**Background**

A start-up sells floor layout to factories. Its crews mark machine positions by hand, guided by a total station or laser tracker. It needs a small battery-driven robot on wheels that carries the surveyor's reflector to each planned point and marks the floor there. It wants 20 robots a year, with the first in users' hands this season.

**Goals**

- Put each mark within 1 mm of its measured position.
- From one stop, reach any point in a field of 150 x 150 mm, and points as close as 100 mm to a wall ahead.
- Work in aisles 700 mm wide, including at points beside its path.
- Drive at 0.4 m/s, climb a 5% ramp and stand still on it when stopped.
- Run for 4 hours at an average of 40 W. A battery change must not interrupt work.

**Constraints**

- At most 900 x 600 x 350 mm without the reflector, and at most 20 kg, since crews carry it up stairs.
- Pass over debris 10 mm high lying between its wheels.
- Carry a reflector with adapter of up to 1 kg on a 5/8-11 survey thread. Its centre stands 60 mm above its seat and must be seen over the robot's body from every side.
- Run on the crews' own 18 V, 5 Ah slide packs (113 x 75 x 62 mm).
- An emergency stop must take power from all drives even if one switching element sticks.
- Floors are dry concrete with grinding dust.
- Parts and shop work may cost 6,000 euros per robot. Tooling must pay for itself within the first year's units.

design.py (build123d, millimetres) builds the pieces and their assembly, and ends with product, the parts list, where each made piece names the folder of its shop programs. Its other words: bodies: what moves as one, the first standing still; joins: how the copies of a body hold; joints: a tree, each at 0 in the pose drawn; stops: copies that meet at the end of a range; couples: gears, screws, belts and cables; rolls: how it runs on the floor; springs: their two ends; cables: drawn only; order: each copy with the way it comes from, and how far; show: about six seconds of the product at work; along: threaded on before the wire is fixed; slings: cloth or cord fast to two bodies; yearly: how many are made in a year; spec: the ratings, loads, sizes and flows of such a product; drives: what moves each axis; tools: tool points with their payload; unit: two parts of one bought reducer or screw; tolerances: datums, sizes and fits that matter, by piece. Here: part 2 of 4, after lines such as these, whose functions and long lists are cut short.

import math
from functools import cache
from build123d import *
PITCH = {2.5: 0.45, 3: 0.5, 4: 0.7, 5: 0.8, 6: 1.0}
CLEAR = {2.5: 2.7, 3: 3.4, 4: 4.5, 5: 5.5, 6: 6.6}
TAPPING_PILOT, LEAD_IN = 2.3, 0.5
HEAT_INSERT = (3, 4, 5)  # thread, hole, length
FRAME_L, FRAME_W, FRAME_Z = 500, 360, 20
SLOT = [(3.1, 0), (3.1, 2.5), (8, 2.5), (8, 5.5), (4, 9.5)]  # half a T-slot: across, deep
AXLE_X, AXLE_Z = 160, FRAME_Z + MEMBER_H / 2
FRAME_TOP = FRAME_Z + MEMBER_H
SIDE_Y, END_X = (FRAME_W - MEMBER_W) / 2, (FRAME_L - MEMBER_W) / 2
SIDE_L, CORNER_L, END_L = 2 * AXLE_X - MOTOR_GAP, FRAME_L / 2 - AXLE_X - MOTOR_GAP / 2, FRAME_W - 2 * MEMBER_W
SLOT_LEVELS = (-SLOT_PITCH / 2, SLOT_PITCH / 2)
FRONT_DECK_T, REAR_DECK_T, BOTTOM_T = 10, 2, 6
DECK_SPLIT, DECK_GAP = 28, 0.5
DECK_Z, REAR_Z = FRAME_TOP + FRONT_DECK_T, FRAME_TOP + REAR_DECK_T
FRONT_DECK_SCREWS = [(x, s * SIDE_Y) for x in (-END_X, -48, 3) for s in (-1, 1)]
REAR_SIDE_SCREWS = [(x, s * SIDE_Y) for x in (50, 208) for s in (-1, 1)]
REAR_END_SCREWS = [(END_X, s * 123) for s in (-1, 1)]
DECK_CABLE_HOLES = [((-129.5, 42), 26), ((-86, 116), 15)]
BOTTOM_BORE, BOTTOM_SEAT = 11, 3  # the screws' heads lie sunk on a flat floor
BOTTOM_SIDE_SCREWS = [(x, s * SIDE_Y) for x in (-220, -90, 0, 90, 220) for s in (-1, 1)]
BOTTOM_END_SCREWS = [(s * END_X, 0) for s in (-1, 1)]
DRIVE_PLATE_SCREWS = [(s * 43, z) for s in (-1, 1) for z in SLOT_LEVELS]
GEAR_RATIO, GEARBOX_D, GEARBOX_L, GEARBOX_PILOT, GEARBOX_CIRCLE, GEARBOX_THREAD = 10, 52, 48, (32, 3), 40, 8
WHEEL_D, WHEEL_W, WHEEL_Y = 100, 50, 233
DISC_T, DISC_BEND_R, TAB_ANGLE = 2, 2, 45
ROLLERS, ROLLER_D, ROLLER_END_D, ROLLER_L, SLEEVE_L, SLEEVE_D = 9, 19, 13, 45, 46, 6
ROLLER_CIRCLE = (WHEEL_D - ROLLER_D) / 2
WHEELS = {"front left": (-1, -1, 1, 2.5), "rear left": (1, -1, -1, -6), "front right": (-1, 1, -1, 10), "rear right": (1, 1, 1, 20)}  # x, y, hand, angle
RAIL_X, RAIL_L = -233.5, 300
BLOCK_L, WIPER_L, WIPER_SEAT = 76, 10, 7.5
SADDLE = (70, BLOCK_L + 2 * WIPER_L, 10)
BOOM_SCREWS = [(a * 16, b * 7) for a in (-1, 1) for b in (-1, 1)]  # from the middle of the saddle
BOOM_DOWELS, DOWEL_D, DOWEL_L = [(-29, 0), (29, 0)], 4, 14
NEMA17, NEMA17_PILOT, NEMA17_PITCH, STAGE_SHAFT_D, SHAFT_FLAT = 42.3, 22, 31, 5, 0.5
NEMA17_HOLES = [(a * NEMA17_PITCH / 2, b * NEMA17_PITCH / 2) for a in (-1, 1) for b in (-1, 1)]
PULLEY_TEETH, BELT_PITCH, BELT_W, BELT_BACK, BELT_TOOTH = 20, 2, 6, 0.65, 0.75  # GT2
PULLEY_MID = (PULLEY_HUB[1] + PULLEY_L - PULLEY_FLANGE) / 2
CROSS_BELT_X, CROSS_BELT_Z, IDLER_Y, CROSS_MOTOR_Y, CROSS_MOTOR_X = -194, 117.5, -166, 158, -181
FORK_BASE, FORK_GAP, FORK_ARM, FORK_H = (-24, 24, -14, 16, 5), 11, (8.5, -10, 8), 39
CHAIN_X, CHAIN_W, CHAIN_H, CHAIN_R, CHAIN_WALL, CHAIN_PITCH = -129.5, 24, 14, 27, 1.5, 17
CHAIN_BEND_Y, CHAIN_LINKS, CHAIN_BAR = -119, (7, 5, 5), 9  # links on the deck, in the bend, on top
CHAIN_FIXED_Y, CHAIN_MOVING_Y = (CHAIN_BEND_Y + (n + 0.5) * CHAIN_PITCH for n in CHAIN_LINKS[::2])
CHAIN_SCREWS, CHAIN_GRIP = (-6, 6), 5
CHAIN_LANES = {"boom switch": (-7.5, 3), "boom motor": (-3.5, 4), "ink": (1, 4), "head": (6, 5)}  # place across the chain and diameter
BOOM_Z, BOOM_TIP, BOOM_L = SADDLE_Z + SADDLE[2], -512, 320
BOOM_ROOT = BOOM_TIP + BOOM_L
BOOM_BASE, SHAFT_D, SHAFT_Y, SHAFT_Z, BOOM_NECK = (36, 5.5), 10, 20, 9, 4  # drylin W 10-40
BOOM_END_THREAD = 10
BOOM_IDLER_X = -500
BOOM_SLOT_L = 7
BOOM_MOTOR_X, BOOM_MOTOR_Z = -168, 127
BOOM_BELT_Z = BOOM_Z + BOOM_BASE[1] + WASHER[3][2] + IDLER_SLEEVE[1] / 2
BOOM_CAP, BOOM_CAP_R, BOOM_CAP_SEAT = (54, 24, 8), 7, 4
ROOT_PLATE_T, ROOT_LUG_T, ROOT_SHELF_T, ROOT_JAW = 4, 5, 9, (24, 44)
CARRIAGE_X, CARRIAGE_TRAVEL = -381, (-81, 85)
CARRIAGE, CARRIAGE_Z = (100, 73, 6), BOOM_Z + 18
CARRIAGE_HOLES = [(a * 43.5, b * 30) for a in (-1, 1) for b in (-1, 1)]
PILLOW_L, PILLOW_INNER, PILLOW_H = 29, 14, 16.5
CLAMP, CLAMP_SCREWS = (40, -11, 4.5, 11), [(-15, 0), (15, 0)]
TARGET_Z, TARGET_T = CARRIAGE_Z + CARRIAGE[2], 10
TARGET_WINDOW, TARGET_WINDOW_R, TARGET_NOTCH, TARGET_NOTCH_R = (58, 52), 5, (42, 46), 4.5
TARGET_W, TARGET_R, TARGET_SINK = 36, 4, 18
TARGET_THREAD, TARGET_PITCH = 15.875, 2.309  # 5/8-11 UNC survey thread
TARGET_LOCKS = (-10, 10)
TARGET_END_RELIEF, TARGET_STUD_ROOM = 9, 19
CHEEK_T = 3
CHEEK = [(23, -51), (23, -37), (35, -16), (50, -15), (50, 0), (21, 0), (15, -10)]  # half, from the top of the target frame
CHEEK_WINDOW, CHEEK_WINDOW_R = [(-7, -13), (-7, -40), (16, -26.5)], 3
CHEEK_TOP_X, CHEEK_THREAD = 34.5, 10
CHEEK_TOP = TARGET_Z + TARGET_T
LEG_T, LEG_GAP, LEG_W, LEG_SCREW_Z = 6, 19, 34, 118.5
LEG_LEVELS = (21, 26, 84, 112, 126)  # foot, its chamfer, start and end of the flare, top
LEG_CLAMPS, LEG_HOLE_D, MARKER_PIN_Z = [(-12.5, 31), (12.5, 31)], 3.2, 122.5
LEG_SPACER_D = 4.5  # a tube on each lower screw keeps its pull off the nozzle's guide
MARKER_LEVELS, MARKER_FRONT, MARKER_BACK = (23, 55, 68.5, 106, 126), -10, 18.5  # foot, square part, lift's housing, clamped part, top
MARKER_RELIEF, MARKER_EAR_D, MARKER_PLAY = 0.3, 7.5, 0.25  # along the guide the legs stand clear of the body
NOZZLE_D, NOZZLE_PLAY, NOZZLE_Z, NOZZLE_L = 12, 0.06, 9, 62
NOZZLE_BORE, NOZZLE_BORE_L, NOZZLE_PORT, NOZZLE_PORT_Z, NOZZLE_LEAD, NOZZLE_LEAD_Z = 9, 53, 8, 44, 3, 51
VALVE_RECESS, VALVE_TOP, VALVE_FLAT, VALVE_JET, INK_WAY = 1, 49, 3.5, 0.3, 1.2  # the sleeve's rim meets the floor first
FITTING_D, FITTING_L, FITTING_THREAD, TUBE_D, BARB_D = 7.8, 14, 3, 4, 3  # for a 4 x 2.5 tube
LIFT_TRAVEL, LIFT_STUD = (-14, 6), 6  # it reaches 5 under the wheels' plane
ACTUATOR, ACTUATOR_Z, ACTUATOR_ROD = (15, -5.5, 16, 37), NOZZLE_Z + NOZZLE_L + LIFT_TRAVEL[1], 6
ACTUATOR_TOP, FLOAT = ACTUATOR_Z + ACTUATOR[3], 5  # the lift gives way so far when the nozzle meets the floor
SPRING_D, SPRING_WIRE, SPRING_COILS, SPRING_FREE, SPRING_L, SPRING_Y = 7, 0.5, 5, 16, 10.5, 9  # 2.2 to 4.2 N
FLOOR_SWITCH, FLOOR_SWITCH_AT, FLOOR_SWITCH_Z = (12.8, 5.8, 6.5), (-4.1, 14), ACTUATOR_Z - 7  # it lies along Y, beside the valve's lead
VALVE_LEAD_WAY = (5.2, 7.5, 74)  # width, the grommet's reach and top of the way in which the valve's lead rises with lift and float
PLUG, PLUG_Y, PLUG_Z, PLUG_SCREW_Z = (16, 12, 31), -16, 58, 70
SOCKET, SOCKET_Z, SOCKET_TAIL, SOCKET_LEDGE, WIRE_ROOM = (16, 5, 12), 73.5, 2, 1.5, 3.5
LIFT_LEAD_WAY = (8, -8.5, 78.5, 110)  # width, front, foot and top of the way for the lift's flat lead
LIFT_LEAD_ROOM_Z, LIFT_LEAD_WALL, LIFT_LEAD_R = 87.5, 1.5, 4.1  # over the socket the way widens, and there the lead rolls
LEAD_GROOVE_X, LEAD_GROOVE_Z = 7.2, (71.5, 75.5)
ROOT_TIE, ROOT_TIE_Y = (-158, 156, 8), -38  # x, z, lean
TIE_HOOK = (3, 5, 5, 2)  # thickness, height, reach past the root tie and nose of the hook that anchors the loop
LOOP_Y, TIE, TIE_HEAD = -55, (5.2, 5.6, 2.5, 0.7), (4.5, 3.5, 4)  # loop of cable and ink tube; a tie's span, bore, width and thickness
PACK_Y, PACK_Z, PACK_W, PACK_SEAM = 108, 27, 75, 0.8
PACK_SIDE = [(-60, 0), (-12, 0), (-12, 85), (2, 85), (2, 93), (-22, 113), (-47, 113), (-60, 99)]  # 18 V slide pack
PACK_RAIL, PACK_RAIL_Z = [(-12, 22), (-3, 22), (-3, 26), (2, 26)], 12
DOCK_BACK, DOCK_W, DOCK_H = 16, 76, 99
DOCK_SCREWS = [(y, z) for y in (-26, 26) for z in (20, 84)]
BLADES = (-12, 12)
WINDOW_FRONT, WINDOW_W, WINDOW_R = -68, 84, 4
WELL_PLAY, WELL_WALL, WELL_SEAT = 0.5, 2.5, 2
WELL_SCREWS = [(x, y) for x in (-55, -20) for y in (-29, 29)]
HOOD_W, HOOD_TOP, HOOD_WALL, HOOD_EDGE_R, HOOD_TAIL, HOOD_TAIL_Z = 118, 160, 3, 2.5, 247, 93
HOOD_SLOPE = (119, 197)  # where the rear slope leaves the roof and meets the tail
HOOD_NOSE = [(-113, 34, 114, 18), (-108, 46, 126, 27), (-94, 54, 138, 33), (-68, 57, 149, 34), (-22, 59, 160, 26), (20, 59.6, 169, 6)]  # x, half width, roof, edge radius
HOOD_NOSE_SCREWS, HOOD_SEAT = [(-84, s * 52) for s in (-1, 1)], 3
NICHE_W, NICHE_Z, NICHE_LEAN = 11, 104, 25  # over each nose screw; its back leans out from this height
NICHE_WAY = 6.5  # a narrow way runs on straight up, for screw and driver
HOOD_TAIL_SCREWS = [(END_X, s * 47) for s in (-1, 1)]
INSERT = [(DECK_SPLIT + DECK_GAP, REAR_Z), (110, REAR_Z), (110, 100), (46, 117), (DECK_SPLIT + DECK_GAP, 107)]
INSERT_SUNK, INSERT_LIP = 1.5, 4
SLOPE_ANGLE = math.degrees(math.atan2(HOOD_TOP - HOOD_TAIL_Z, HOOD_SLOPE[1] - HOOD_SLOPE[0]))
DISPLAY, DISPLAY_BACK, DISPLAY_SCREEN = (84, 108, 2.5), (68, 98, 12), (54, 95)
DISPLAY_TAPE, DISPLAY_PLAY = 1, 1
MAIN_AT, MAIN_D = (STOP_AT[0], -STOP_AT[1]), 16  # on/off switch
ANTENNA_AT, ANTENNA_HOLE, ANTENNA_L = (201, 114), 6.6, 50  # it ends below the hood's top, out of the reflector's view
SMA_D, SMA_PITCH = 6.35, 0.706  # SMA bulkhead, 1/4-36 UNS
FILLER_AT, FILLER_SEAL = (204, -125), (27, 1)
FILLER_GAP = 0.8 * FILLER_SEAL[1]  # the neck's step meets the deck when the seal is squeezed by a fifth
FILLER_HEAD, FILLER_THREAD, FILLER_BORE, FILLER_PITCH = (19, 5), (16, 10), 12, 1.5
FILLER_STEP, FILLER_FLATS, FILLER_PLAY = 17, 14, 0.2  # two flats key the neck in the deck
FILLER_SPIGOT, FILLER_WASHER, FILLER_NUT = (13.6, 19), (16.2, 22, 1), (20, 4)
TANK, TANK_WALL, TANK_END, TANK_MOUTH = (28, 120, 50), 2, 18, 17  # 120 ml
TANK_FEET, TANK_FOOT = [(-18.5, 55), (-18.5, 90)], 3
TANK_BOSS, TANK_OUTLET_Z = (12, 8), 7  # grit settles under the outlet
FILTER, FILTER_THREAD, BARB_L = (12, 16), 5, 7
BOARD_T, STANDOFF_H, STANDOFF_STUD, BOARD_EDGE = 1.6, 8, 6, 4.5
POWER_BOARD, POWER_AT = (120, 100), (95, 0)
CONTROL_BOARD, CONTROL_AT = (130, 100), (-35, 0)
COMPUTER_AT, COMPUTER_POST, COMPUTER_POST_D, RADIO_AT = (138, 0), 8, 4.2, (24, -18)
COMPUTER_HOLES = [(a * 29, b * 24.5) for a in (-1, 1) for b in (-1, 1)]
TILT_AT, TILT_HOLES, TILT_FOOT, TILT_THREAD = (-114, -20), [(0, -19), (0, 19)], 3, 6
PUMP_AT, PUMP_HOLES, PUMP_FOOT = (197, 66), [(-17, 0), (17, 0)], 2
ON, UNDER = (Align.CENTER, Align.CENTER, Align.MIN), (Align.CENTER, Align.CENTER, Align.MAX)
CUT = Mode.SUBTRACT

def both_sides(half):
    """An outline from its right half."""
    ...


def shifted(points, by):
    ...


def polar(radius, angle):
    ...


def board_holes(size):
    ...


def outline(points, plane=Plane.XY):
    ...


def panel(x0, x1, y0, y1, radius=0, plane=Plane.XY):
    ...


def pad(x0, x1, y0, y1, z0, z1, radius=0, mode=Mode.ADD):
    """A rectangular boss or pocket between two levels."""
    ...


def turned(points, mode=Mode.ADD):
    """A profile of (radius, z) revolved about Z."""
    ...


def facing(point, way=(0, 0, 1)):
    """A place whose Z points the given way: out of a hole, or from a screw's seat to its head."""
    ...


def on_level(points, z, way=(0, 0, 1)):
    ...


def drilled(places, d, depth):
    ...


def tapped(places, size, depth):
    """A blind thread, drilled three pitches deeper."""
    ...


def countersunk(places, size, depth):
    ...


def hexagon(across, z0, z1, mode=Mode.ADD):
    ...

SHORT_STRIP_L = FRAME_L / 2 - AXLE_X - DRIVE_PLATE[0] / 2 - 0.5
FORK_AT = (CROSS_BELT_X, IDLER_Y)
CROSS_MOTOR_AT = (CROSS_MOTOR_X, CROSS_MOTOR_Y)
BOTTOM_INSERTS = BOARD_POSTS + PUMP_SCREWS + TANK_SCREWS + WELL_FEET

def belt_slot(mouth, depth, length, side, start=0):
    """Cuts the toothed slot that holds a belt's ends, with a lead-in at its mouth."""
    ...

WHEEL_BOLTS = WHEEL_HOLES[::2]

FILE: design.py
@cache
def make_drag_chain():
    """Its origin lies on the deck under the middle of the bend. Both end links are open on top for their screws, and grip the cables."""
    lower, bent, upper = CHAIN_LINKS
    half, high, middle = CHAIN_W / 2, CHAIN_H / 2, CHAIN_R + CHAIN_H / 2
    pins = [(CHAIN_PITCH * k, high) for k in range(lower + 1, 0, -1)]
    pins += shifted([polar(CHAIN_R, -90 - 180 * k / bent) for k in range(bent + 1)], (0, middle))
    pins += [(CHAIN_PITCH * k, middle + CHAIN_R) for k in range(1, upper + 2)]
    links = [Location(((a[0] + b[0]) / 2, (a[1] + b[1]) / 2), math.degrees(math.atan2(b[1] - a[1], b[0] - a[0]))) for a, b in zip(pins, pins[1:])]
    with BuildPart() as chain:
        for inset, some in ((0, links[::2]), (0.4, links[1::2])):
            with BuildSketch(*[Plane.YZ.offset(s * (half - CHAIN_WALL / 2 - inset) - CHAIN_WALL / 2) for s in (-1, 1)]):
                with Locations(*some):
                    SlotCenterToCenter(CHAIN_PITCH, CHAIN_H - 0.4 - inset)
            extrude(amount=CHAIN_WALL)
        with BuildSketch(Plane.YZ.offset(0.8 - half)):
            for s, some in ((1, links[:-1]), (-1, links[1:])):
                with Locations(*[link * Pos(0, s * (high - CHAIN_WALL / 2)) for link in some]):
                    Rectangle(CHAIN_BAR, CHAIN_WALL)
        extrude(amount=CHAIN_W - 1.6)
        for y, z in ((CHAIN_FIXED_Y, 0), (CHAIN_MOVING_Y, 2 * CHAIN_R)):
            drilled(on_level([(x, y - CHAIN_BEND_Y) for x in CHAIN_SCREWS], z + CHAIN_WALL), 3.2, CHAIN_WALL)
            end = y - CHAIN_BEND_Y + (CHAIN_PITCH + CHAIN_GRIP) / 2
            pad(0.8 - half, half - 0.8, end - CHAIN_GRIP, end, z + high - 4.5, z + high + 4.5)
            for lane, d in CHAIN_LANES.values():
                drilled([facing((lane, end, z + high), (0, 1, 0))], d, CHAIN_GRIP)
    return chain.part


# ================================================================ boom
@cache
def boom_section():
    width, thick = BOOM_BASE
    with BuildSketch() as section:
        Rectangle(width, thick, align=(Align.CENTER, Align.MIN))
        for s in (-1, 1):
            with Locations(Location((s * SHAFT_Y, SHAFT_Z), s * -45)):
                Circle(SHAFT_D / 2)
                Rectangle(BOOM_NECK, SHAFT_Z - 1, align=(Align.CENTER, Align.MAX))
    return section.sketch


BOOM_RAIL_SCREWS, BOOM_RAIL_DOWELS = (shifted(p, (RAIL_X - BOOM_TIP, 0)) for p in (BOOM_SCREWS, BOOM_DOWELS))
BOOM_SLOTS = [(BOOM_IDLER_X - BOOM_TIP, 0), BOOM_RAIL_DOWELS[1]]  # one tensions the belt, the other takes the second dowel
BOOM_END_HOLES = [((x, s * SHAFT_Y, SHAFT_Z), (way, 0, 0)) for x, way in ((0, -1), (BOOM_L, 1)) for s in (-1, 1)]


@cache
def make_boom_rail():
    """Runs along X from the tip."""
    thick = BOOM_BASE[1]
    with BuildPart() as rail:
        extrude(Plane.YZ * boom_section(), BOOM_L, dir=(1, 0, 0))
        countersunk(on_level(BOOM_RAIL_SCREWS, thick), 5, thick)
        drilled(on_level(BOOM_RAIL_DOWELS[:1], thick), DOWEL_D, thick)
        with BuildSketch():
            with Locations(*BOOM_SLOTS):
                SlotOverall(BOOM_SLOT_L, DOWEL_D)
        extrude(amount=thick, mode=CUT)
        tapped([facing(*hole) for hole in BOOM_END_HOLES], 4, BOOM_END_THREAD)
    return rail.part


@cache
def make_boom_cap():
    width, high, thick = BOOM_CAP
    with BuildPart() as cap:
        pad(-width / 2, width / 2, -high / 2, high / 2, 0, thick, BOOM_CAP_R)
        fillet(cap.edges().group_by(Axis.Z)[-1], 2)
        with Locations((-SHAFT_Y, 0, thick), (SHAFT_Y, 0, thick)):
            CounterBoreHole(CLEAR[4] / 2, 3.8, thick - BOOM_CAP_SEAT)
    return cap.part


CHAIN_SHELF_Z = DECK_Z + 2 * CHAIN_R


@cache
def make_root_bracket():
    """Carries the boom motor, both ends of the cross belt, the drag chain and the root of the head's loop. Its origin lies in the motor's face."""
    rail, saddle, belt = BOOM_ROOT - BOOM_MOTOR_X, RAIL_X + SADDLE[0] / 2 - BOOM_MOTOR_X, CROSS_BELT_X - BOOM_MOTOR_X
    shaft, shelf, chain = BOOM_Z + SHAFT_Z - BOOM_MOTOR_Z, CHAIN_SHELF_Z - BOOM_MOTOR_Z, CHAIN_X - BOOM_MOTOR_X
    inner, outer = ROOT_JAW
    belt_plane = Plane((saddle, 0, CROSS_BELT_Z - BOOM_MOTOR_Z), x_dir=(0, 1, 0), z_dir=(1, 0, 0))
    thick, high, reach, nose = TIE_HOOK
    hook, tip, post = ROOT_TIE[0] + TIE[1] / 2 - BOOM_MOTOR_X, ROOT_TIE_Y - reach, CHAIN_MOVING_Y - 7
    hook_z = [ROOT_TIE[1] - BOOM_MOTOR_Z + s * high / 2 for s in (-1, 1)]
    with BuildPart() as bracket:
        pad(rail, 25, -inner - 2, inner + 2, 0, ROOT_PLATE_T)
        pad(rail, -15, -outer, outer, 0, ROOT_PLATE_T)
        for s in (-1, 1):
            pad(saddle, -15, *sorted((s * inner, s * outer)), -9, BOOM_Z - BOOM_MOTOR_Z)
            belt_slot(belt_plane, belt + BELT_W / 2 - saddle, outer - inner, 1, s * (inner + outer) / 2)
            pad(rail, rail + ROOT_LUG_T, s * SHAFT_Y - 6, s * SHAFT_Y + 6, 0, shaft + 6)
        pad(20, 25, CHAIN_MOVING_Y - 7, CHAIN_MOVING_Y + 14, 0, shelf)
        pad(20, chain + CHAIN_W / 2 - 1, CHAIN_MOVING_Y - 7, CHAIN_MOVING_Y + 14, shelf - ROOT_SHELF_T, shelf)
        # the root tie's hook, on a post beside the chain
        pad(20, 25, post, post + high, shelf, hook_z[0])
        pad(hook, 25, post, post + high, *hook_z)
        pad(hook, hook + thick, tip, post, *hook_z)
        pad(hook, hook + thick + nose, tip, tip + nose, *hook_z)
        drilled([facing((0, 0, ROOT_PLATE_T))], NEMA17_PILOT + 0.3, ROOT_PLATE_T)  # NEMA 17 pilot
        drilled(on_level(NEMA17_HOLES, ROOT_PLATE_T), CLEAR[3], ROOT_PLATE_T)
        drilled([facing((rail + ROOT_LUG_T, s * SHAFT_Y, shaft), (1, 0, 0)) for s in (-1, 1)], CLEAR[4], ROOT_LUG_T)
        drilled(on_level([(chain + x, CHAIN_MOVING_Y) for x in CHAIN_SCREWS], shelf), TAPPING_PILOT, ROOT_SHELF_T)
        drilled([facing((chain + CHAIN_W / 2, -SHAFT_Y, shaft), (1, 0, 0))], CLEAR[4], chain + CHAIN_W / 2)  # way for a driver
    return bracket.part


# ================================================================ carriage
PILLOW_X = (CARRIAGE[0] - PILLOW_L) / 2


@cache
def make_pillow_block():
    """Its origin lies on the shaft's axis, with the open side toward -Y. The screw may take either hole."""
    top, outer = CARRIAGE_Z - BOOM_Z - SHAFT_Z, CARRIAGE[1] / 2 - SHAFT_Y
    section = [(PILLOW_INNER - SHAFT_Y, top), (outer, top), (outer, top - PILLOW_H), (-1.4, top - PILLOW_H), (-1.4, -4), (-4, 0), (PILLOW_INNER - SHAFT_Y, 0)]
    x, y = CARRIAGE_HOLES[-1]
    with BuildPart() as block:
        extrude(outline(section, Plane.YZ), PILLOW_L / 2, both=True)
        Cylinder(SHAFT_D / 2 + 0.05, PILLOW_L, rotation=(0, 90, 0), mode=CUT)
        drilled(on_level([(s * (x - PILLOW_X), y - SHAFT_Y) for s in (-1, 1)], top), 6, PILLOW_H - 1)
    return block.part


@cache
def carriage_blank():
    return panel(-CARRIAGE[0] / 2, CARRIAGE[0] / 2, -CARRIAGE[1] / 2, CARRIAGE[1] / 2, 1)


@cache
def make_carriage_plate():
    thick = CARRIAGE[2]
    with BuildPart() as plate:
        extrude(carriage_blank(), thick)
        drilled(on_level(CARRIAGE_HOLES, thick), CLEAR[6], thick)
        countersunk(on_level(CLAMP_SCREWS, thick), 3, thick)
        Hole(TARGET_STUD_ROOM / 2)  # clears the stud of the reflector's adapter
    return plate.part


@cache
def make_belt_clamp():
    """Takes the belt's ends in the open; the carriage plate, whose underside is z = 0, is screwed to it from above."""
    length, y0, y1, high = CLAMP
    with BuildPart() as clamp:
        pad(-length / 2, length / 2, y0, y1, -high, 0)
        belt_slot(Plane.XY.offset(-high), BOOM_BELT_Z + BELT_W / 2 - CARRIAGE_Z + high, length, -1)
        drilled(on_level(CLAMP_SCREWS, 0), HEAT_INSERT[1], HEAT_INSERT[2] + 2)
    return clamp.part


@cache
def target_frame_blank():
    with BuildSketch() as blank:
        RectangleRounded(CARRIAGE[0], CARRIAGE[1], 1)
        with Locations(*[(s * (TARGET_NOTCH[0] + 10), 0) for s in (-1, 1)]):
            RectangleRounded(20, TARGET_NOTCH[1], TARGET_NOTCH_R, mode=CUT)
        RectangleRounded(*TARGET_WINDOW, TARGET_WINDOW_R, mode=CUT)
    return blank.sketch


TARGET_END_HOLES = [((s * TARGET_NOTCH[0], 0, TARGET_T / 2), (s, 0, 0)) for s in (-1, 1)]
TARGET_SIDE_HOLES = [((x, s * CARRIAGE[1] / 2, TARGET_T / 2), (0, s, 0)) for x in (0, *TARGET_LOCKS) for s in (-1, 1)]
TARGET_CHEEK_HOLES = [((a * CHEEK_TOP_X, s * CARRIAGE[1] / 2, TARGET_T / 2), (0, s, 0)) for s in (-1, 1) for a in (-1, 1)]
TARGET_END_WALL, TARGET_SIDE_WALL = TARGET_NOTCH[0] - TARGET_WINDOW[0] / 2, (CARRIAGE[1] - TARGET_WINDOW[1]) / 2


@cache
def make_target_frame():
    with BuildPart() as frame:
        extrude(target_frame_blank(), TARGET_T)
        drilled(on_level(CARRIAGE_HOLES, TARGET_T), CLEAR[6], TARGET_T)
        drilled([facing(*hole) for hole in TARGET_END_HOLES], 3, TARGET_END_WALL)
        drilled([facing(*hole) for hole in TARGET_END_HOLES], CLEAR[3], TARGET_END_RELIEF)
        drilled([facing(*hole) for hole in TARGET_SIDE_HOLES], 3, TARGET_SIDE_WALL)
        tapped([facing(*hole) for hole in TARGET_CHEEK_HOLES], 4, CHEEK_THREAD)
    return frame.part


@cache
def target_plate_blank():
    return panel(-TARGET_W / 2, TARGET_W / 2, -TARGET_W / 2, TARGET_W / 2, TARGET_R)


@cache
def make_target_plate():
    with BuildPart() as plate:
        extrude(target_plate_blank(), TARGET_T)
        with Locations((0, 0, TARGET_T)):
            CounterSinkHole(TARGET_THREAD / 2, TARGET_SINK / 2, counter_sink_angle=90)
    return plate.part


LEG_X = (LEG_GAP + LEG_T) / 2
CHEEK_HOLES = [(s * x, z) for x, z in ((CHEEK_TOP_X, -TARGET_T / 2), (LEG_X, LEG_SCREW_Z - CHEEK_TOP)) for s in (-1, 1)]


@cache
def cheek_blank():
    plate = outline(both_sides(CHEEK))
    with BuildSketch() as window:
        add(outline(CHEEK_WINDOW))
        fillet(window.vertices(), CHEEK_WINDOW_R)
    with BuildSketch() as blank:
        add(plate)
        fillet(blank.vertices(), 1)
        add(window.sketch, mode=CUT)
        with Locations(*CHEEK_HOLES):
            Circle(CLEAR[4] / 2, mode=CUT)
    return blank.sketch


@cache
def make_cheek():
    with BuildPart() as cheek:
        extrude(cheek_blank(), CHEEK_T, dir=(0, 0, 1))
    return cheek.part


# ================================================================ marking head
@cache
def leg_blank():
    """X runs across the boom; Y is the height over the floor."""
    foot, toe, flare, shoulder, top = LEG_LEVELS
    slim, wide = LEG_W / 2, CARRIAGE[1] / 2
    with BuildSketch() as blank:
        with BuildLine():
            Polyline((0, foot), (slim - toe + foot, foot), (slim, toe), (slim, flare))
            TangentArc((slim, flare), (wide, shoulder), tangent=(0, 1))
            Polyline((wide, shoulder), (wide, top), (0, top))
            mirror(about=Plane.YZ)
        make_face()
    return blank.sketch


LEG_HOLES = [*LEG_CLAMPS, (0, MARKER_PIN_Z)]
LEG_EDGE_HOLES = [((s * CARRIAGE[1] / 2, LEG_SCREW_Z, LEG_T / 2), (s, 0, 0)) for s in (-1, 1)]


@cache
def make_leg():
    with BuildPart() as leg:
        extrude(leg_blank(), LEG_T, dir=(0, 0, 1))
        drilled(on_level(LEG_HOLES, LEG_T), LEG_HOLE_D, LEG_T)
        tapped([facing(*hole) for hole in LEG_EDGE_HOLES], 4, CHEEK_THREAD)
    return leg.part


MARKER_EAR = ((LEG_GAP / 2, *LEG_CLAMPS[1]), (1, 0, 0))


@cache
def make_marker_body():
    """Guides the nozzle and houses its lift. The legs bear only on its top and on its ear, away from the guide. Z is the height over the floor."""
    foot, square, back, clamped, top = MARKER_LEVELS
    half, (width, y0, y1, _) = LEG_GAP / 2 - MARKER_RELIEF, ACTUATOR
    (_, ear_y, ear_z), (long, wide, _), (switch_x, switch_y) = MARKER_EAR[0], FLOOR_SWITCH, FLOOR_SWITCH_AT
    (rise, grommet, rise_top), switch_side = VALVE_LEAD_WAY, switch_x + wide / 2
    slot, (low, high) = FITTING_D / 2 + 0.35, (NOZZLE_Z + z for z in LIFT_TRAVEL)
    seat, (way, way_front, way_foot, way_top) = PLUG_Y + SOCKET[1], LIFT_LEAD_WAY
    with BuildPart() as body:
        turned([(0, foot), (half - 1, foot), (half, foot + 1), (half, square), (0, square)])
        pad(-half, half, MARKER_FRONT, -MARKER_FRONT, square, back, 2)
        pad(-half, half, MARKER_FRONT, MARKER_BACK, back, clamped, 2)
        pad(-LEG_GAP / 2, LEG_GAP / 2, MARKER_FRONT, MARKER_BACK, clamped, top, 2)
        pad(-half, half, PLUG_Y, MARKER_FRONT + 2, PLUG_Z + 3, way_top + LIFT_LEAD_WALL)  # the plug's seat
        with Locations(facing(*MARKER_EAR)):
            Cylinder(MARKER_EAR_D / 2, LEG_GAP, align=UNDER)  # round the far spacer
        pad(-4, 4, 0, ear_y, ear_z - 3, ear_z + 3)
        drilled([facing(*MARKER_EAR)], LEG_SPACER_D, LEG_GAP)
        with Locations(facing((0, 0, foot), (0, 0, -1))):
            CounterSinkHole(NOZZLE_D / 2, NOZZLE_D / 2 + LEAD_IN, ACTUATOR_Z + FLOAT - foot, 90)
        pad(-slot, slot, 0, MARKER_BACK, low + NOZZLE_PORT_Z - slot, back, mode=CUT)  # the fitting runs here and keeps the sleeve from turning
        pad(-width / 2 - MARKER_PLAY, width / 2 + MARKER_PLAY, y0 - MARKER_PLAY, y1 + MARKER_PLAY, ACTUATOR_Z, top, mode=CUT)  # the lift floats here
        with Locations((switch_x, switch_y, FLOOR_SWITCH_Z)):
            Box(wide + 0.3, long + 0.3, ACTUATOR_Z + 1 - FLOOR_SWITCH_Z, align=ON, mode=CUT)  # the floor switch slides in from the back
        # the valve's lead and its grommet rise here when the raised lift gives way
        pad(-rise / 2, rise / 2, 0, grommet, back, rise_top, mode=CUT)
        pad(switch_side - 0.15, rise / 2, 0, MARKER_BACK, back, rise_top, mode=CUT)
        drilled([facing((LEG_GAP / 2, 0, MARKER_PIN_Z), (1, 0, 0))], LEG_HOLE_D, LEG_GAP)
        drilled([facing((0, PLUG_Y, PLUG_SCREW_Z), (0, -1, 0))], TAPPING_PILOT, 8)
        # the socket, the room for its wires, and their ways to lift, floor switch and valve
        pad(-SOCKET[0] / 2 - MARKER_PLAY, SOCKET[0] / 2 + MARKER_PLAY, PLUG_Y, seat, SOCKET_Z - MARKER_PLAY, SOCKET_Z + SOCKET[2] + MARKER_PLAY, mode=CUT)
        pad(SOCKET_LEDGE - SOCKET[0] / 2, half, seat, seat + WIRE_ROOM, SOCKET_Z - MARKER_PLAY, SOCKET_Z + SOCKET[2] - SOCKET_LEDGE, mode=CUT)
        pad(-way / 2, way / 2, way_front, y0, way_foot, way_top, mode=CUT)
        pad(-way / 2, way / 2, PLUG_Y + LIFT_LEAD_WALL, y0, LIFT_LEAD_ROOM_Z, way_top, mode=CUT)
        pad(LEAD_GROOVE_X, half, seat, MARKER_BACK, *LEAD_GROOVE_Z, mode=CUT)
        pad(LEAD_GROOVE_X - 2, half, seat, -NOZZLE_D / 2, LEAD_GROOVE_Z[0], ACTUATOR_Z - 1, mode=CUT)
        pad(switch_side, half, switch_y - 2, switch_y + 2, *LEAD_GROOVE_Z, mode=CUT)
    return body.part


@cache
def make_spring_seat():
    """Fills the top of the marker body round the legs' screw, holds the float spring and stops the float. Z is the height over the floor."""
    (width, y0, y1, _), fill, foot = ACTUATOR, MARKER_PLAY - 0.05, ACTUATOR_TOP + FLOAT
    with BuildPart() as seat:
        pad(-width / 2 - fill, width / 2 + fill, y0 - fill, y1 + fill, foot, MARKER_LEVELS[-1], 1)
        chamfer(seat.edges().group_by(Axis.Z)[0], LEAD_IN)
        drilled([facing((0, SPRING_Y, foot), (0, 0, -1))], SPRING_D + 0.6, SPRING_L - FLOAT)
        drilled([facing((LEG_GAP / 2, 0, MARKER_PIN_Z), (1, 0, 0))], CLEAR[3], LEG_GAP)
    return seat.part


@cache
def make_float_spring():
    with BuildPart() as spring:
        Cylinder(SPRING_D / 2, SPRING_L, align=ON)
        Hole(SPRING_D / 2 - SPRING_WIRE)
    return spring.part


@cache
def make_floor_switch():
    """The lift's case holds its plunger 0.8 in, as drawn, and lets it go as soon as the nozzle stands on the floor."""
    with BuildPart() as switch:
        Box(*FLOOR_SWITCH, align=ON)
        with Locations((-2, 0, 0)):
            Cylinder(1, ACTUATOR_Z - FLOOR_SWITCH_Z, align=ON)
    return switch.part


@cache
def make_lift_actuator():
    width, y0, y1, high = ACTUATOR
    with BuildPart() as case:
        pad(-width / 2, width / 2, y0, y1, 0, high, 2)
        drilled([facing((0, 0, 0), (0, 0, -1))], ACTUATOR_ROD + 0.1, high - 3)
    return case.part


@cache
def make_lift_rod():
    with BuildPart() as rod:
        Cylinder(ACTUATOR_ROD / 2, 33, align=ON)
        Cylinder(2, LIFT_STUD, align=UNDER)
    return rod.part


NOZZLE_SIDE = [((NOZZLE_D - NOZZLE_PLAY) / 2 - inset, z) for inset, z in ((0.5, 0), (0, 0.5), (0, NOZZLE_L - 0.5), (0.5, NOZZLE_L))]
NOZZLE_SIDE_HOLES = [((0, NOZZLE_D / 2, z), d) for z, d in ((NOZZLE_PORT_Z, NOZZLE_PORT), (NOZZLE_LEAD_Z, NOZZLE_LEAD))]


@cache
def make_nozzle_sleeve():
    with BuildPart() as sleeve:
        turned([(0, 0), *NOZZLE_SIDE, (0, NOZZLE_L)])
        with Locations(facing((0, 0, 0), (0, 0, -1))):
            CounterSinkHole(NOZZLE_BORE / 2, NOZZLE_BORE / 2 + 0.3, NOZZLE_BORE_L, 90)
        drilled([facing((0, 0, NOZZLE_L))], 4, NOZZLE_L - NOZZLE_BORE_L)
        for at, d in NOZZLE_SIDE_HOLES:
            drilled([facing(at, (0, 1, 0))], d, NOZZLE_D / 2)
    return sleeve.part


@cache
def make_ink_valve():
    """A cartridge that slides into the sleeve, where the fitting in its side port holds it."""
    r, tip, stub = NOZZLE_BORE / 2 - 0.01, VALVE_RECESS, NOZZLE_LEAD_Z + 1
    with BuildPart() as valve:
        turned([(VALVE_JET / 2, tip), (r, tip), (r, VALVE_TOP), (1.5, VALVE_TOP), (1.5, stub), (0, stub),
                (0, NOZZLE_PORT_Z), (INK_WAY / 2, NOZZLE_PORT_Z), (INK_WAY / 2, tip + 2), (VALVE_JET / 2, tip + 2)])
        pad(-r, r, VALVE_FLAT, r, NOZZLE_PORT_Z - NOZZLE_PORT / 2, VALVE_TOP, mode=CUT)
        drilled([facing((0, VALVE_FLAT, NOZZLE_PORT_Z), (0, 1, 0))], 3, VALVE_FLAT + INK_WAY)
    return valve.part


@cache
def make_ink_fitting():
    """Its sealing ring lies at z = 0; a key turns it from inside."""
    r, way, tube = FITTING_D / 2, INK_WAY / 2, TUBE_D / 2
    with BuildPart() as fitting:
        turned([(way, -FITTING_THREAD), (1.5, -FITTING_THREAD), (1.5, 0), (r, 0), (r, FITTING_L - 2), (r - 1, FITTING_L - 2), (r - 1, FITTING_L - 1), (r, FITTING_L - 1),
                (r, FITTING_L), (tube, FITTING_L), (tube, 3), (way, 3)])
        hexagon(1.5, 0, 3, CUT)
    return fitting.part


@cache
def make_lead_grommet():
    """Lines the lead's hole in the sleeve, whose outside is z = 0."""
    r, wall = NOZZLE_LEAD / 2, (NOZZLE_D - NOZZLE_BORE) / 2 + 0.4
    with BuildPart() as grommet:
        turned([(0.85, -wall - 0.8), (r - 0.2, -wall - 0.8), (r + 0.4, -wall), (r, -wall), (r, 0), (r + 0.8, 0), (r + 0.5, 1), (0.85, 1)])
    return grommet.part


@cache
def make_marker_socket():
    """Its face lies at y = 0, and its contacts end in solder tails."""
    width, deep, high = SOCKET
    contacts = [facing((x, 0, high / 2 + z), (0, -1, 0)) for x in (-4.5, -1.5, 1.5, 4.5) for z in (-2, 2)]
    with BuildPart() as socket:
        pad(-width / 2, width / 2, 0, deep, 0, high)
        with Locations(*contacts):
            Cylinder(0.5, deep + SOCKET_TAIL, align=UNDER)
        drilled(contacts, 1, deep - 1)
    return socket.part


@cache
def make_marker_plug():
    """Its face lies at y = 0, and the cable enters on top."""
    width, deep, high = PLUG
    with BuildPart() as plug:
        pad(-width / 2, width / 2, -deep, 0, 0, high, 2)
        with Locations((0, -deep / 2, high)):
            Cylinder(5.5, 8, align=ON)
        drilled([facing((0, -deep, PLUG_SCREW_Z - PLUG_Z), (0, -1, 0))], 3.2, deep)
    return plug.part


@cache
def make_cable_tie(hook=0):
    """Z runs along the cable; the ink tube lies beside it along X, and a hook of the given thickness along Y."""
    span, bore, width, thick = TIE
    bore += hook
    with BuildPart() as tie:
        with BuildSketch():
            SlotCenterToCenter(span, bore + 2 * thick)
            SlotCenterToCenter(span, bore, mode=CUT)
        extrude(amount=width / 2, both=True)
        with Locations((0, bore / 2)):
            Box(*TIE_HEAD, align=(Align.CENTER, Align.MIN, Align.CENTER))
    return tie.part


# ================================================================ packs
def pack_rail(play):
    half = [(x + play * (1 if x > 0 else -1), y + play) for x, y in PACK_RAIL]
    return half + [(x, -y) for x, y in reversed(half)]

PACK_HEAD_Z, PACK_H, PACK_FACE = PACK_SIDE[2][1], PACK_SIDE[5][1], PACK_SIDE[3][0]


@cache
def make_battery():
    half = PACK_W / 2
    end_view = outline(both_sides([(half, 0), (half, PACK_H - 13), (half - 16, PACK_H)]), Plane.YZ.offset(-PACK_W))
    with BuildPart() as pack:
        extrude(outline(PACK_SIDE, Plane.XZ), half, both=True)
        fillet(pack.edges().filter_by(Axis.Z).group_by(Axis.X)[0], 9)
        extrude(end_view, 2 * PACK_W, dir=(1, 0, 0), mode=Mode.INTERSECT)
        extrude(outline(pack_rail(0), Plane.XY.offset(PACK_RAIL_Z)), PACK_HEAD_Z - PACK_RAIL_Z, dir=(0, 0, 1))
        extrude(outline([(PACK_FACE, 88), (PACK_FACE + 0.9, 91), (PACK_FACE, 91)], Plane.XZ), 10, both=True)  # latch
        for y in BLADES:
            pad(-9, -1, y - 0.5, y + 0.5, PACK_RAIL_Z, PACK_RAIL_Z + 14, mode=CUT)
        for y in (-12, 0, 12):
            extrude(outline([(-58.5, 100), (-52, 107), (-53, 108), (-59.5, 101)], Plane.XZ.offset(y)), 2.5, both=True, mode=CUT)  # charge lamps
        pad(PACK_SIDE[5][0] - 8, PACK_SIDE[5][0] + 1, -16, 16, PACK_H - 2, PACK_H, mode=CUT)  # the button slides back into this recess
        for s in (-1, 1):
            pad(PACK_SIDE[1][0] - PACK_SEAM, PACK_SIDE[1][0], *sorted((s * (half - PACK_SEAM), s * half)), PACK_HEAD_Z, PACK_H, mode=CUT)  # seam between case and lid
    return pack.part


@cache
def make_battery_button():
    with BuildPart() as button:
        pad(-12, 12, -16, 16, 0, 1.5, 2)
    return button.part


@cache
def make_battery_dock():
    front = PACK_RAIL[0][0] + 0.3
    with BuildPart() as dock:
        pad(front, DOCK_BACK, -DOCK_W / 2, DOCK_W / 2, 0, PACK_HEAD_Z - 0.3, 2)
        pad(PACK_FACE + 0.3, DOCK_BACK, -DOCK_W / 2, DOCK_W / 2, 0, DOCK_H, 2)
        chamfer(dock.edges().group_by(Axis.Z)[-1], 1.5)
        extrude(outline(pack_rail(0.3), Plane.XY.offset(PACK_RAIL_Z)), DOCK_H, dir=(0, 0, 1), mode=CUT)
        pad(PACK_FACE, PACK_FACE + 2, -11, 11, 87, 91.1, mode=CUT)  # catch
        drilled([facing((DOCK_BACK, y, z), (1, 0, 0)) for y, z in DOCK_SCREWS], 4, 10)
    return dock.part


@cache
def make_dock_blade():
    with BuildPart() as blade:
        pad(-8.5, -1.5, -0.5, 0.5, 0, 12)
    return blade.part


WELL_BACK, WELL_FLOOR = DECK_SPLIT - WELL_PLAY, PACK_Z - FRAME_Z
WELL_PORT_Z = 26


@cache
def make_battery_well():
    """Stands on the bottom plate, at z = 0."""
    half, front = WINDOW_W / 2 - WELL_PLAY, WINDOW_FRONT + WELL_PLAY
    with BuildPart() as well:
        pad(front, WELL_BACK, -half, half, 0, DECK_Z - FRAME_Z - 0.5, WINDOW_R)
        pad(DOCK_BACK, WELL_BACK, -DOCK_W / 2, DOCK_W / 2, 0, WELL_FLOOR + DOCK_H, 2)
        pad(front + WELL_WALL, DOCK_BACK, WELL_WALL - half, half - WELL_WALL, WELL_FLOOR, DECK_Z, mode=CUT)
        pad(front + 8, DOCK_BACK - 8, -20, 20, 0, WELL_FLOOR, 5, CUT)
        pad(DOCK_BACK, WELL_BACK - WELL_WALL, -19, 19, WELL_FLOOR + 6, DOCK_H, mode=CUT)  # room for the leads
        drilled([facing((WELL_BACK, 0, WELL_PORT_Z), (1, 0, 0))], 12, WELL_WALL)
        countersunk([facing((WELL_BACK, y, WELL_FLOOR + z), (1, 0, 0)) for y, z in DOCK_SCREWS], 4, WELL_BACK - DOCK_BACK)
        with Locations(*on_level(WELL_SCREWS, WELL_FLOOR)):
            CounterBoreHole(CLEAR[3] / 2, 3.25, WELL_FLOOR - WELL_SEAT)
    return well.part


# ================================================================ hood
def even(rows, count):
    """Rows at even steps, on curves that pass through the given ones and never overshoot them."""
    steps = [math.dist(a[:3], b[:3]) for a, b in zip(rows, rows[1:])]
    rates = [[(v - u) / h for u, v in zip(a, b)] for a, b, h in zip(rows, rows[1:], steps)]
    slopes = [rates[0], *([2 * p * q / (p + q) if p * q > 0 else 0 for p, q in zip(a, b)] for a, b in zip(rates, rates[1:])), rates[-1]]
    out = []
    for i in range(count):
        s, k = i * sum(steps) / (count - 1), 0
        while k < len(steps) - 1 and s > steps[k]:
            s, k = s - steps[k], k + 1
        t, h = s / steps[k], steps[k]
        out.append([(1 + 2 * t) * (1 - t) ** 2 * a + t * (1 - t) ** 2 * h * p + t * t * (3 - 2 * t) * b + t * t * (t - 1) * h * q
                    for a, b, p, q in zip(rows[k], rows[k + 1], slopes[k], slopes[k + 1])])
    return out


def hood_body(wall):
    """The hood's outside, or with a wall the room within: a lofted nose, trimmed to the side view."""
    slope = wall * math.tan(math.radians(SLOPE_ANGLE / 2))
    tail, low = HOOD_TAIL - 7 * wall, REAR_Z - wall
    with BuildSketch(Plane.XZ.offset(wall - HOOD_W / 2)) as side:
        with BuildLine():
            Polyline((-FRAME_L / 2, low), (tail, low), (tail, HOOD_TAIL_Z - wall), (HOOD_SLOPE[1] - slope, HOOD_TAIL_Z - wall),
                     (HOOD_SLOPE[0] - slope, HOOD_TOP - wall), (-FRAME_L / 2, HOOD_TOP - wall), close=True)
        make_face()
        fillet([v for v in side.vertices() if HOOD_SLOPE[0] - 5 < v.X < HOOD_SLOPE[1] + 5], 12)
    rows = [(x + wall * max(0, 1 - k / 4), half - wall, roof - wall, r - wall) for k, (x, half, roof, r) in enumerate(HOOD_NOSE)]
    sections = [panel(-half, half, AXLE_Z, roof, r, Plane.YZ.offset(x)) for x, half, roof, r in even(rows, 20)]
    with BuildPart() as prism:
        extrude(side.sketch, HOOD_W - 2 * wall, dir=(0, -1, 0))
        if not wall:
            flanks, back = prism.faces().filter_by(Axis.Y), prism.faces().sort_by(Axis.X)[-1]
            fillet([edge for edge in flanks.edges() + back.edges().filter_by(Axis.Y) if edge.center().Z > low + 1 and edge.center().X > 1 - FRAME_L / 2], HOOD_EDGE_R)
    with BuildPart() as body:
        loft(sections)
        extrude(sections[-1], FRAME_L, dir=(1, 0, 0))
        add(prism.part, mode=Mode.INTERSECT)
    return body.part


def hood_niches(width, floor):
    """The rooms over the nose screws, open to the flanks."""
    with BuildPart() as niches:
        for (x, y), s in zip(HOOD_NOSE_SCREWS, (-1, 1)):
            with BuildSketch(Plane.XY.offset(NICHE_Z)) as slot:
                with Locations((x, y + s * NICHE_W / 2)):
                    SlotCenterToCenter(NICHE_W, width, rotation=90)
            extrude(slot.sketch, NICHE_Z - floor, dir=(0, 0, -1))
            extrude(slot.sketch, HOOD_TOP - NICHE_Z, dir=Vector(0, 0, 1).rotate(Axis.X, -s * NICHE_LEAN))
            extrude(offset(slot.sketch, (NICHE_WAY - NICHE_W) / 2, mode=Mode.PRIVATE), HOOD_TOP - NICHE_Z, dir=(0, 0, 1))
    return niches.part


DISPLAY_PLACE = Location((sum(HOOD_SLOPE) / 2, 0, (HOOD_TOP + HOOD_TAIL_Z) / 2), (0, SLOPE_ANGLE, 0))


@cache
def make_hood():
    """Drawn in its place on the robot."""
    outside, room = hood_body(0), hood_body(HOOD_WALL)
    niches, bosses = hood_niches(NICHE_W, DECK_Z + HOOD_SEAT), hood_niches(NICHE_W + 2 * HOOD_WALL, 0)
    with BuildPart() as hollow:
        add(room)
        add(bosses, mode=CUT)
    with BuildPart() as hood:
        add(outside)
        add(hollow.part, mode=CUT)
        pad(-FRAME_L / 2, DECK_SPLIT + DECK_GAP, -HOOD_W, HOOD_W, 0, DECK_Z, mode=CUT)
        extrude(outline(INSERT, Plane.XZ), HOOD_W, both=True, mode=CUT)
        with Locations(DISPLAY_PLACE):
            Box(DISPLAY_BACK[0] + DISPLAY_PLAY, DISPLAY_BACK[1] + DISPLAY_PLAY, 4 * HOOD_WALL, mode=CUT)
        add(niches, mode=CUT)
        drilled(on_level(HOOD_NOSE_SCREWS, DECK_Z + HOOD_SEAT), CLEAR[3], HOOD_SEAT)
        drilled(on_level(HOOD_TAIL_SCREWS, HOOD_TAIL_Z), CLEAR[5], HOOD_TAIL_Z - REAR_Z)
    return hood.part


@cache
def make_right_insert():
    """Its lip lies on the inside of the hood's flank, at y = 0."""
    face = outline(INSERT, Plane.XZ)
    with BuildPart() as insert:
        extrude(offset(face, -0.3, kind=Kind.INTERSECTION, mode=Mode.PRIVATE), HOOD_WALL - INSERT_SUNK, dir=(0, 1, 0))
        extrude(offset(face, INSERT_LIP, mode=Mode.PRIVATE), 2, dir=(0, -1, 0))
        pad(0, FRAME_L, -5, 5, 0, REAR_Z + 0.3, mode=CUT)
        pad(0, DECK_SPLIT + DECK_GAP + 0.3, -5, 5, 0, DECK_Z + 0.3, mode=CUT)
    return insert.part


@cache
def make_left_insert():
    right = make_right_insert()
    with BuildPart() as insert:
        add(mirror(right, Plane.XZ, mode=Mode.PRIVATE))
    return insert.part


@cache
def display_tape_blank():
    with BuildSketch() as blank:
        RectangleRounded(DISPLAY[0] - DISPLAY_PLAY, DISPLAY[1] - DISPLAY_PLAY, 3)
        RectangleRounded(DISPLAY_BACK[0] + DISPLAY_PLAY, DISPLAY_BACK[1] + DISPLAY_PLAY, 1, mode=CUT)
    return blank.sketch


@cache
def make_display_tape():
    with BuildPart() as tape:
        extrude(display_tape_blank(), DISPLAY_TAPE)
    return tape.part


@cache
def make_display():
    with BuildPart() as display:
        pad(-DISPLAY[0] / 2, DISPLAY[0] / 2, -DISPLAY[1] / 2, DISPLAY[1] / 2, 0, DISPLAY[2], 3)
        Box(*DISPLAY_BACK, align=UNDER)
        with Locations((0, 0, DISPLAY[2])):
            Box(*DISPLAY_SCREEN, 0.3, align=UNDER, mode=CUT)
    return display.part


# ================================================================ deck fittings and electrics
@cache
def make_stop_switch():
    with BuildPart() as body:
        turned([(0, -24), (11, -24), (11, 0), (15, 0), (15, 1.5), (14, 2.5), (14, 6.5), (0, 6.5)])
        pad(-7.5, 7.5, -7.5, 7.5, -44, -24)  # contact block
    return body.part


@cache
def make_stop_button():
    with BuildPart() as button:
        turned([(0, 0), (12, 0), (12, 2), (15.5, 2), (16.5, 15), (15.5, 17), (10, 17.5), (4.5, 17.5), (4, 17), (0, 17)])
    return button.part


@cache
def make_main_switch():
    with BuildPart() as switch:
        turned([(0, -26), (6, -26), (6, -14), (MAIN_D / 2, -14), (MAIN_D / 2, 0), (9, 0), (9, 1), (8, 2), (6, 2), (6, 1.5), (0, 1.5)])
    return switch.part


@cache
def make_antenna_socket():
    with BuildPart() as socket:
        pad(-8.5, 8.5, -8.5, 8.5, 0, 2, 1)
        turned([(0, -10), (SMA_D / 2, -10), (SMA_D / 2, 9), (0, 9)])
    return socket.part


@cache
def make_antenna():
    with BuildPart() as antenna:
        turned([(SMA_D / 2, 0), (6, 0), (6, 12), (5, 14), (5, ANTENNA_L - 1), (4, ANTENNA_L), (0, ANTENNA_L), (0, 8), (SMA_D / 2, 8)])
    return antenna.part


FILLER_SIDE = [(FILLER_SPIGOT[0] / 2 - LEAD_IN, -FILLER_SPIGOT[1]), (FILLER_SPIGOT[0] / 2, 1.5 - FILLER_SPIGOT[1]), (FILLER_SPIGOT[0] / 2, -FILLER_THREAD[1]),
               (FILLER_THREAD[0] / 2, 1.2 - FILLER_THREAD[1]), (FILLER_THREAD[0] / 2, -FILLER_GAP), (FILLER_STEP / 2, -FILLER_GAP), (FILLER_STEP / 2, 0),
               (FILLER_HEAD[0] / 2, 0), (FILLER_HEAD[0] / 2, FILLER_HEAD[1] - 0.5), (FILLER_HEAD[0] / 2 - 0.5, FILLER_HEAD[1])]
FILLER_PLUG_L, FILLER_TAP_L = 5, 8


@cache
def make_filler_neck():
    """Its own nut holds it in the deck's keyed hole. Its spigot only dips into the tank's seal, so the deck lifts off freely."""
    with BuildPart() as neck:
        turned([(0, -FILLER_SPIGOT[1]), *FILLER_SIDE, (0, FILLER_HEAD[1])])
        for s in (-1, 1):
            pad(*sorted((s * FILLER_FLATS / 2, s * FILLER_STEP)), -FILLER_STEP, FILLER_STEP, -FILLER_SPIGOT[1], -FILLER_GAP, mode=CUT)
        Hole((FILLER_BORE - FILLER_PITCH) / 2)
        drilled([facing((0, 0, FILLER_HEAD[1]))], FILLER_BORE, FILLER_TAP_L)
    return neck.part


@cache
def filler_seal_blank():
    with BuildSketch() as blank:
        Circle(FILLER_SEAL[0] / 2)
        Circle(FILLER_STEP / 2, mode=CUT)
    return blank.sketch


@cache
def make_filler_seal():
    with BuildPart() as seal:
        extrude(filler_seal_blank(), FILLER_SEAL[1])
    return seal.part


@cache
def make_filler_plug():
    """Vented, with a captive sealing ring."""
    with BuildPart() as plug:
        turned([(0, -FILLER_PLUG_L), (FILLER_BORE / 2, -FILLER_PLUG_L), (FILLER_BORE / 2, 0), (7.5, 0), (7.5, 1.8), (8.5, 1.8), (8.5, 4.5), (8, 5), (0, 5)])
        hexagon(6, 1, 5, CUT)
    return plug.part


TANK_OUTLET = (0, TANK[1] - TANK_END + TANK_BOSS[1], TANK_OUTLET_Z)


@cache
def make_ink_tank():
    """Stands on the bottom plate, with its mouth on the Z axis."""
    (width, length, high), wall = TANK, TANK_WALL
    with BuildPart() as tank:
        pad(-width / 2, width / 2, -TANK_END, length - TANK_END, 0, high, 6)
        for x, y in TANK_FEET:
            pad(x - 5, 0, y - 6, y + 6, 0, TANK_FOOT, 3)
        with Locations(facing(TANK_OUTLET, (0, 1, 0))):
            Cylinder(TANK_BOSS[0] / 2, TANK_BOSS[1], align=UNDER)
        pad(wall - width / 2, width / 2 - wall, wall - TANK_END, length - TANK_END - wall, wall, high - wall, 6 - wall, CUT)
        drilled([facing((0, 0, high))], TANK_MOUTH, wall)
        drilled([facing(TANK_OUTLET, (0, 1, 0))], 5 - PITCH[5], TANK_BOSS[1] + wall)  # tapped M5
        drilled(on_level(TANK_FEET, TANK_FOOT), CLEAR[3], TANK_FOOT)
    return tank.part


@cache
def make_ink_filter():
    """Its sealing ring lies at z = 0. The mesh inside is left out"""
    (d, length), way = FILTER, 1
    with BuildPart() as capsule:
        turned([(0, -FILTER_THREAD), (2.5, -FILTER_THREAD), (2.5, 0), (d / 2, 0), (d / 2, length - 4), (BARB_D / 2, length - 4), (BARB_D / 2, length + BARB_L), (0, length + BARB_L)])
        hexagon(8, length - 4, length)
        Hole(way)
    return capsule.part


@cache
def make_ink_pump():
    with BuildPart() as pump:
        pad(-21, 21, -8, 8, 0, PUMP_FOOT, 3)
        pad(-13, 13, -22, 0, 0, 28, 2)
        with Locations(facing((0, 0, 15), (0, 1, 0))):
            Cylinder(12, 32, align=ON)
        with Locations(*[facing((x, -22, 15), (0, -1, 0)) for x in (-7, 7)]):
            Cylinder(BARB_D / 2, BARB_L, align=ON)
        drilled(on_level(PUMP_HOLES, PUMP_FOOT), CLEAR[3], PUMP_FOOT)
    return pump.part


def board(size):
    with BuildPart() as bare:
        pad(-size[0] / 2, size[0] / 2, -size[1] / 2, size[1] / 2, 0, BOARD_T)
        drilled(on_level(board_holes(size), BOARD_T), 3.2, BOARD_T)
    return bare.part


@cache
def make_power_board():
    return board(POWER_BOARD)


@cache
def make_controller_board():
    return board(CONTROL_BOARD)


@cache
def make_computer():
    with BuildPart() as computer:
        pad(-32.5, 52.5, -28, 28, 0, BOARD_T, 3)
        for y in (-18, 0, 18):
            pad(35, 54, y - 7.5, y + 7.5, BOARD_T, BOARD_T + 15)  # network and USB sockets
        pad(-25, 25, 22, 27, BOARD_T, BOARD_T + 8.5)  # pin header
        for x in range(-12, 7, 3):
            pad(x, x + 1.5, -7, 11, BOARD_T, BOARD_T + 10)  # heat sink
        pad(9, 20, -24, -12, BOARD_T, BOARD_T + 2)  # radio
        with Locations((*RADIO_AT, BOARD_T)):
            Cylinder(1, 1.3, align=ON)  # U.FL antenna socket
        drilled(on_level(COMPUTER_HOLES, BOARD_T), CLEAR[2.5], BOARD_T)
    return computer.part


@cache
def make_tilt_sensor():
    with BuildPart() as sensor:
        pad(-10, 10, -23, 23, 0, TILT_FOOT, 3)
        pad(-10, 10, -15, 15, TILT_FOOT, 14, 2)
        drilled(on_level(TILT_HOLES, TILT_FOOT), CLEAR[3], TILT_FOOT)
    return sensor.part


# ================================================================ places
UP, DOWN, FRONT, REAR, LEFT, RIGHT = (0, 0, 1), (0, 0, -1), (-1, 0, 0), (1, 0, 0), (0, -1, 0), (0, 1, 0)
SIDES = (-1, 1)


def frame(origin, x_dir, z_dir):
    return Plane(origin, x_dir=x_dir, z_dir=z_dir).location


def above(places, z):
    return [at * Pos(0, 0, z) for at in places]


def on(places, *parts):
    return [at * part for at in places for part in parts]


def side_slot(points, z, way):
    return [frame((x, y, z), REAR, way) for x, y in points]


def end_slot(points, z, way):
    return [frame((x, y, z), RIGHT, way) for x, y in points]


DRIVES = [frame((x * AXLE_X, y * FRAME_W / 2, AXLE_Z), REAR, (0, y, 0)) for x, y, _, _ in WHEELS.values()]
SHAFTS = [at * Rot(0, 0, wheel[3]) for at, wheel in zip(DRIVES, WHEELS.values())]
MOTORS = above(DRIVES, -GEARBOX_L)
MIDDLES = above(SHAFTS, WHEEL_Y - FRAME_W / 2)
HANDS = [wheel[2] for wheel in WHEELS.values()]
DISC_FACES = (Pos(0, 0, WHEEL_W / 2), Rot(180, 0, 0) * Pos(0, 0, WHEEL_W / 2))
HUBS = above(MIDDLES, -WHEEL_W / 2)
ROLLER_PLACES = [at * Rot(0, 0, 360 * k / ROLLERS) * Pos(ROLLER_CIRCLE, 0) * Rot(-hand * TAB_ANGLE, 0, 0) for at, hand in zip(MIDDLES, HANDS) for k in range(ROLLERS)]
WHEEL_SEATS = on(MIDDLES, *[Pos(x, y, WHEEL_W / 2) for x, y in WHEEL_BOLTS])
PLATE_SLOTS = on(DRIVES, *[Pos(x, y) for x, y in DRIVE_PLATE_SCREWS])
WIPERS = [Pos(RAIL_X, 0, DECK_Z) * Rot(0, 0, a) * Pos(0, BLOCK_L / 2) for a in (0, 180)]
CROSS_MOTOR = frame((*CROSS_MOTOR_AT, CROSS_BELT_Z), DOWN, FRONT) * Rot(0, 0, 180)
BOOM_MOTOR = Pos(BOOM_MOTOR_X, 0, BOOM_MOTOR_Z)
CROSS_SHAFT = CROSS_MOTOR * Rot(0, 0, -60)
PULLEYS = [CROSS_SHAFT * Pos(0, 0, CROSS_MOTOR_X - CROSS_BELT_X + PULLEY_MID) * Rot(180, 0, 0), Pos(BOOM_MOTOR_X, 0, BOOM_BELT_Z - PULLEY_MID)]
CROSS_IDLER, BOOM_IDLER = facing((*FORK_AT, CROSS_BELT_Z), FRONT), Pos(BOOM_IDLER_X, 0, BOOM_BELT_Z)
FORK_OUTSIDE = FORK_GAP / 2 + FORK_ARM[0]
CARRIAGE_SEATS = on_level(shifted(CARRIAGE_HOLES, (CARRIAGE_X, 0)), CHEEK_TOP)
TARGET = Pos(CARRIAGE_X, 0, TARGET_Z)
CHEEKS = [frame((CARRIAGE_X, s * (CARRIAGE[1] + CHEEK_T) / 2 + CHEEK_T / 2, CHEEK_TOP), REAR, LEFT) for s in SIDES]
CHEEK_SEATS = [facing((CARRIAGE_X + x, s * (CARRIAGE[1] / 2 + CHEEK_T), CHEEK_TOP + z), (0, s, 0)) for s in SIDES for x, z in CHEEK_HOLES]
LEG_SEATS = [facing((CARRIAGE_X - LEG_GAP / 2 - LEG_T, y, z), FRONT) for y, z in LEG_HOLES]
PACKS = [Pos(0, s * PACK_Y, PACK_Z) for s in SIDES]
PACK_SLOPE = math.degrees(math.atan2(PACK_SIDE[5][1] - PACK_SIDE[4][1], PACK_SIDE[4][0] - PACK_SIDE[5][0]))
TANK_PLACE, COMPUTER = Pos(*FILLER_AT, FRAME_Z), Pos(*COMPUTER_AT, FRAME_TOP + COMPUTER_POST) * Rot(0, 0, 180)
FLANK = HOOD_W / 2 - HOOD_WALL

PLACES = {
    "Bottom plate": [Pos(0, 0, FRAME_Z - BOTTOM_T)],
    "Side member": [frame((0, s * SIDE_Y, AXLE_Z), RIGHT, REAR) for s in SIDES],
    "Corner member": [frame((x * (FRAME_L - CORNER_L) / 2, y * SIDE_Y, AXLE_Z), (0, x, 0), (x, 0, 0)) for x, y, _, _ in WHEELS.values()],
    "End member": [frame((s * END_X, 0, AXLE_Z), REAR, LEFT) for s in SIDES],
    "Corner screw": [facing((x * END_X, y * (END_L / 2 + SLOT[1][1]), AXLE_Z + z), (0, y, 0)) for x in SIDES for y in SIDES for z in SLOT_LEVELS],
    "End cap": [frame((x * FRAME_L / 2, y * SIDE_Y, AXLE_Z), (0, x, 0), (x, 0, 0)) for x, y, _, _ in WHEELS.values()],
    "Short strip": [frame((x * (FRAME_L - SHORT_STRIP_L) / 2, y * FRAME_W / 2, AXLE_Z + z), REAR, (0, y, 0)) for x, y, _, _ in WHEELS.values() for z in SLOT_LEVELS],
    "Side strip": [frame((0, s * FRAME_W / 2, AXLE_Z + z), REAR, (0, s, 0)) for s in SIDES for z in SLOT_LEVELS],
    "End strip": [frame((s * FRAME_L / 2, 0, AXLE_Z + z), RIGHT, (s, 0, 0)) for s in SIDES for z in SLOT_LEVELS],
    "Slot nut M5": side_slot(FRONT_DECK_SCREWS + REAR_SIDE_SCREWS, FRAME_TOP, UP) + side_slot(BOTTOM_SIDE_SCREWS, FRAME_Z, DOWN)
    + end_slot(REAR_END_SCREWS + HOOD_TAIL_SCREWS, FRAME_TOP, UP) + end_slot(BOTTOM_END_SCREWS, FRAME_Z, DOWN),
    "Slot nut M6": PLATE_SLOTS,
    "Bottom screw": on_level(BOTTOM_SIDE_SCREWS + BOTTOM_END_SCREWS, FRAME_Z - BOTTOM_SEAT, DOWN),
    "Bottom insert": on_level(BOTTOM_INSERTS, FRAME_Z),
    "Front deck": [Pos(0, 0, FRAME_TOP)],
    "Front deck screw": on_level(FRONT_DECK_SCREWS, DECK_Z),
    "Rear deck": [Pos(0, 0, FRAME_TOP)],
    "Rear deck screw": on_level(REAR_SIDE_SCREWS + REAR_END_SCREWS, REAR_Z),
    "Chain grommet": [Pos(*DECK_CABLE_HOLES[0][0], FRAME_TOP)],
    "Motor grommet": [Pos(*DECK_CABLE_HOLES[1][0], FRAME_TOP)],
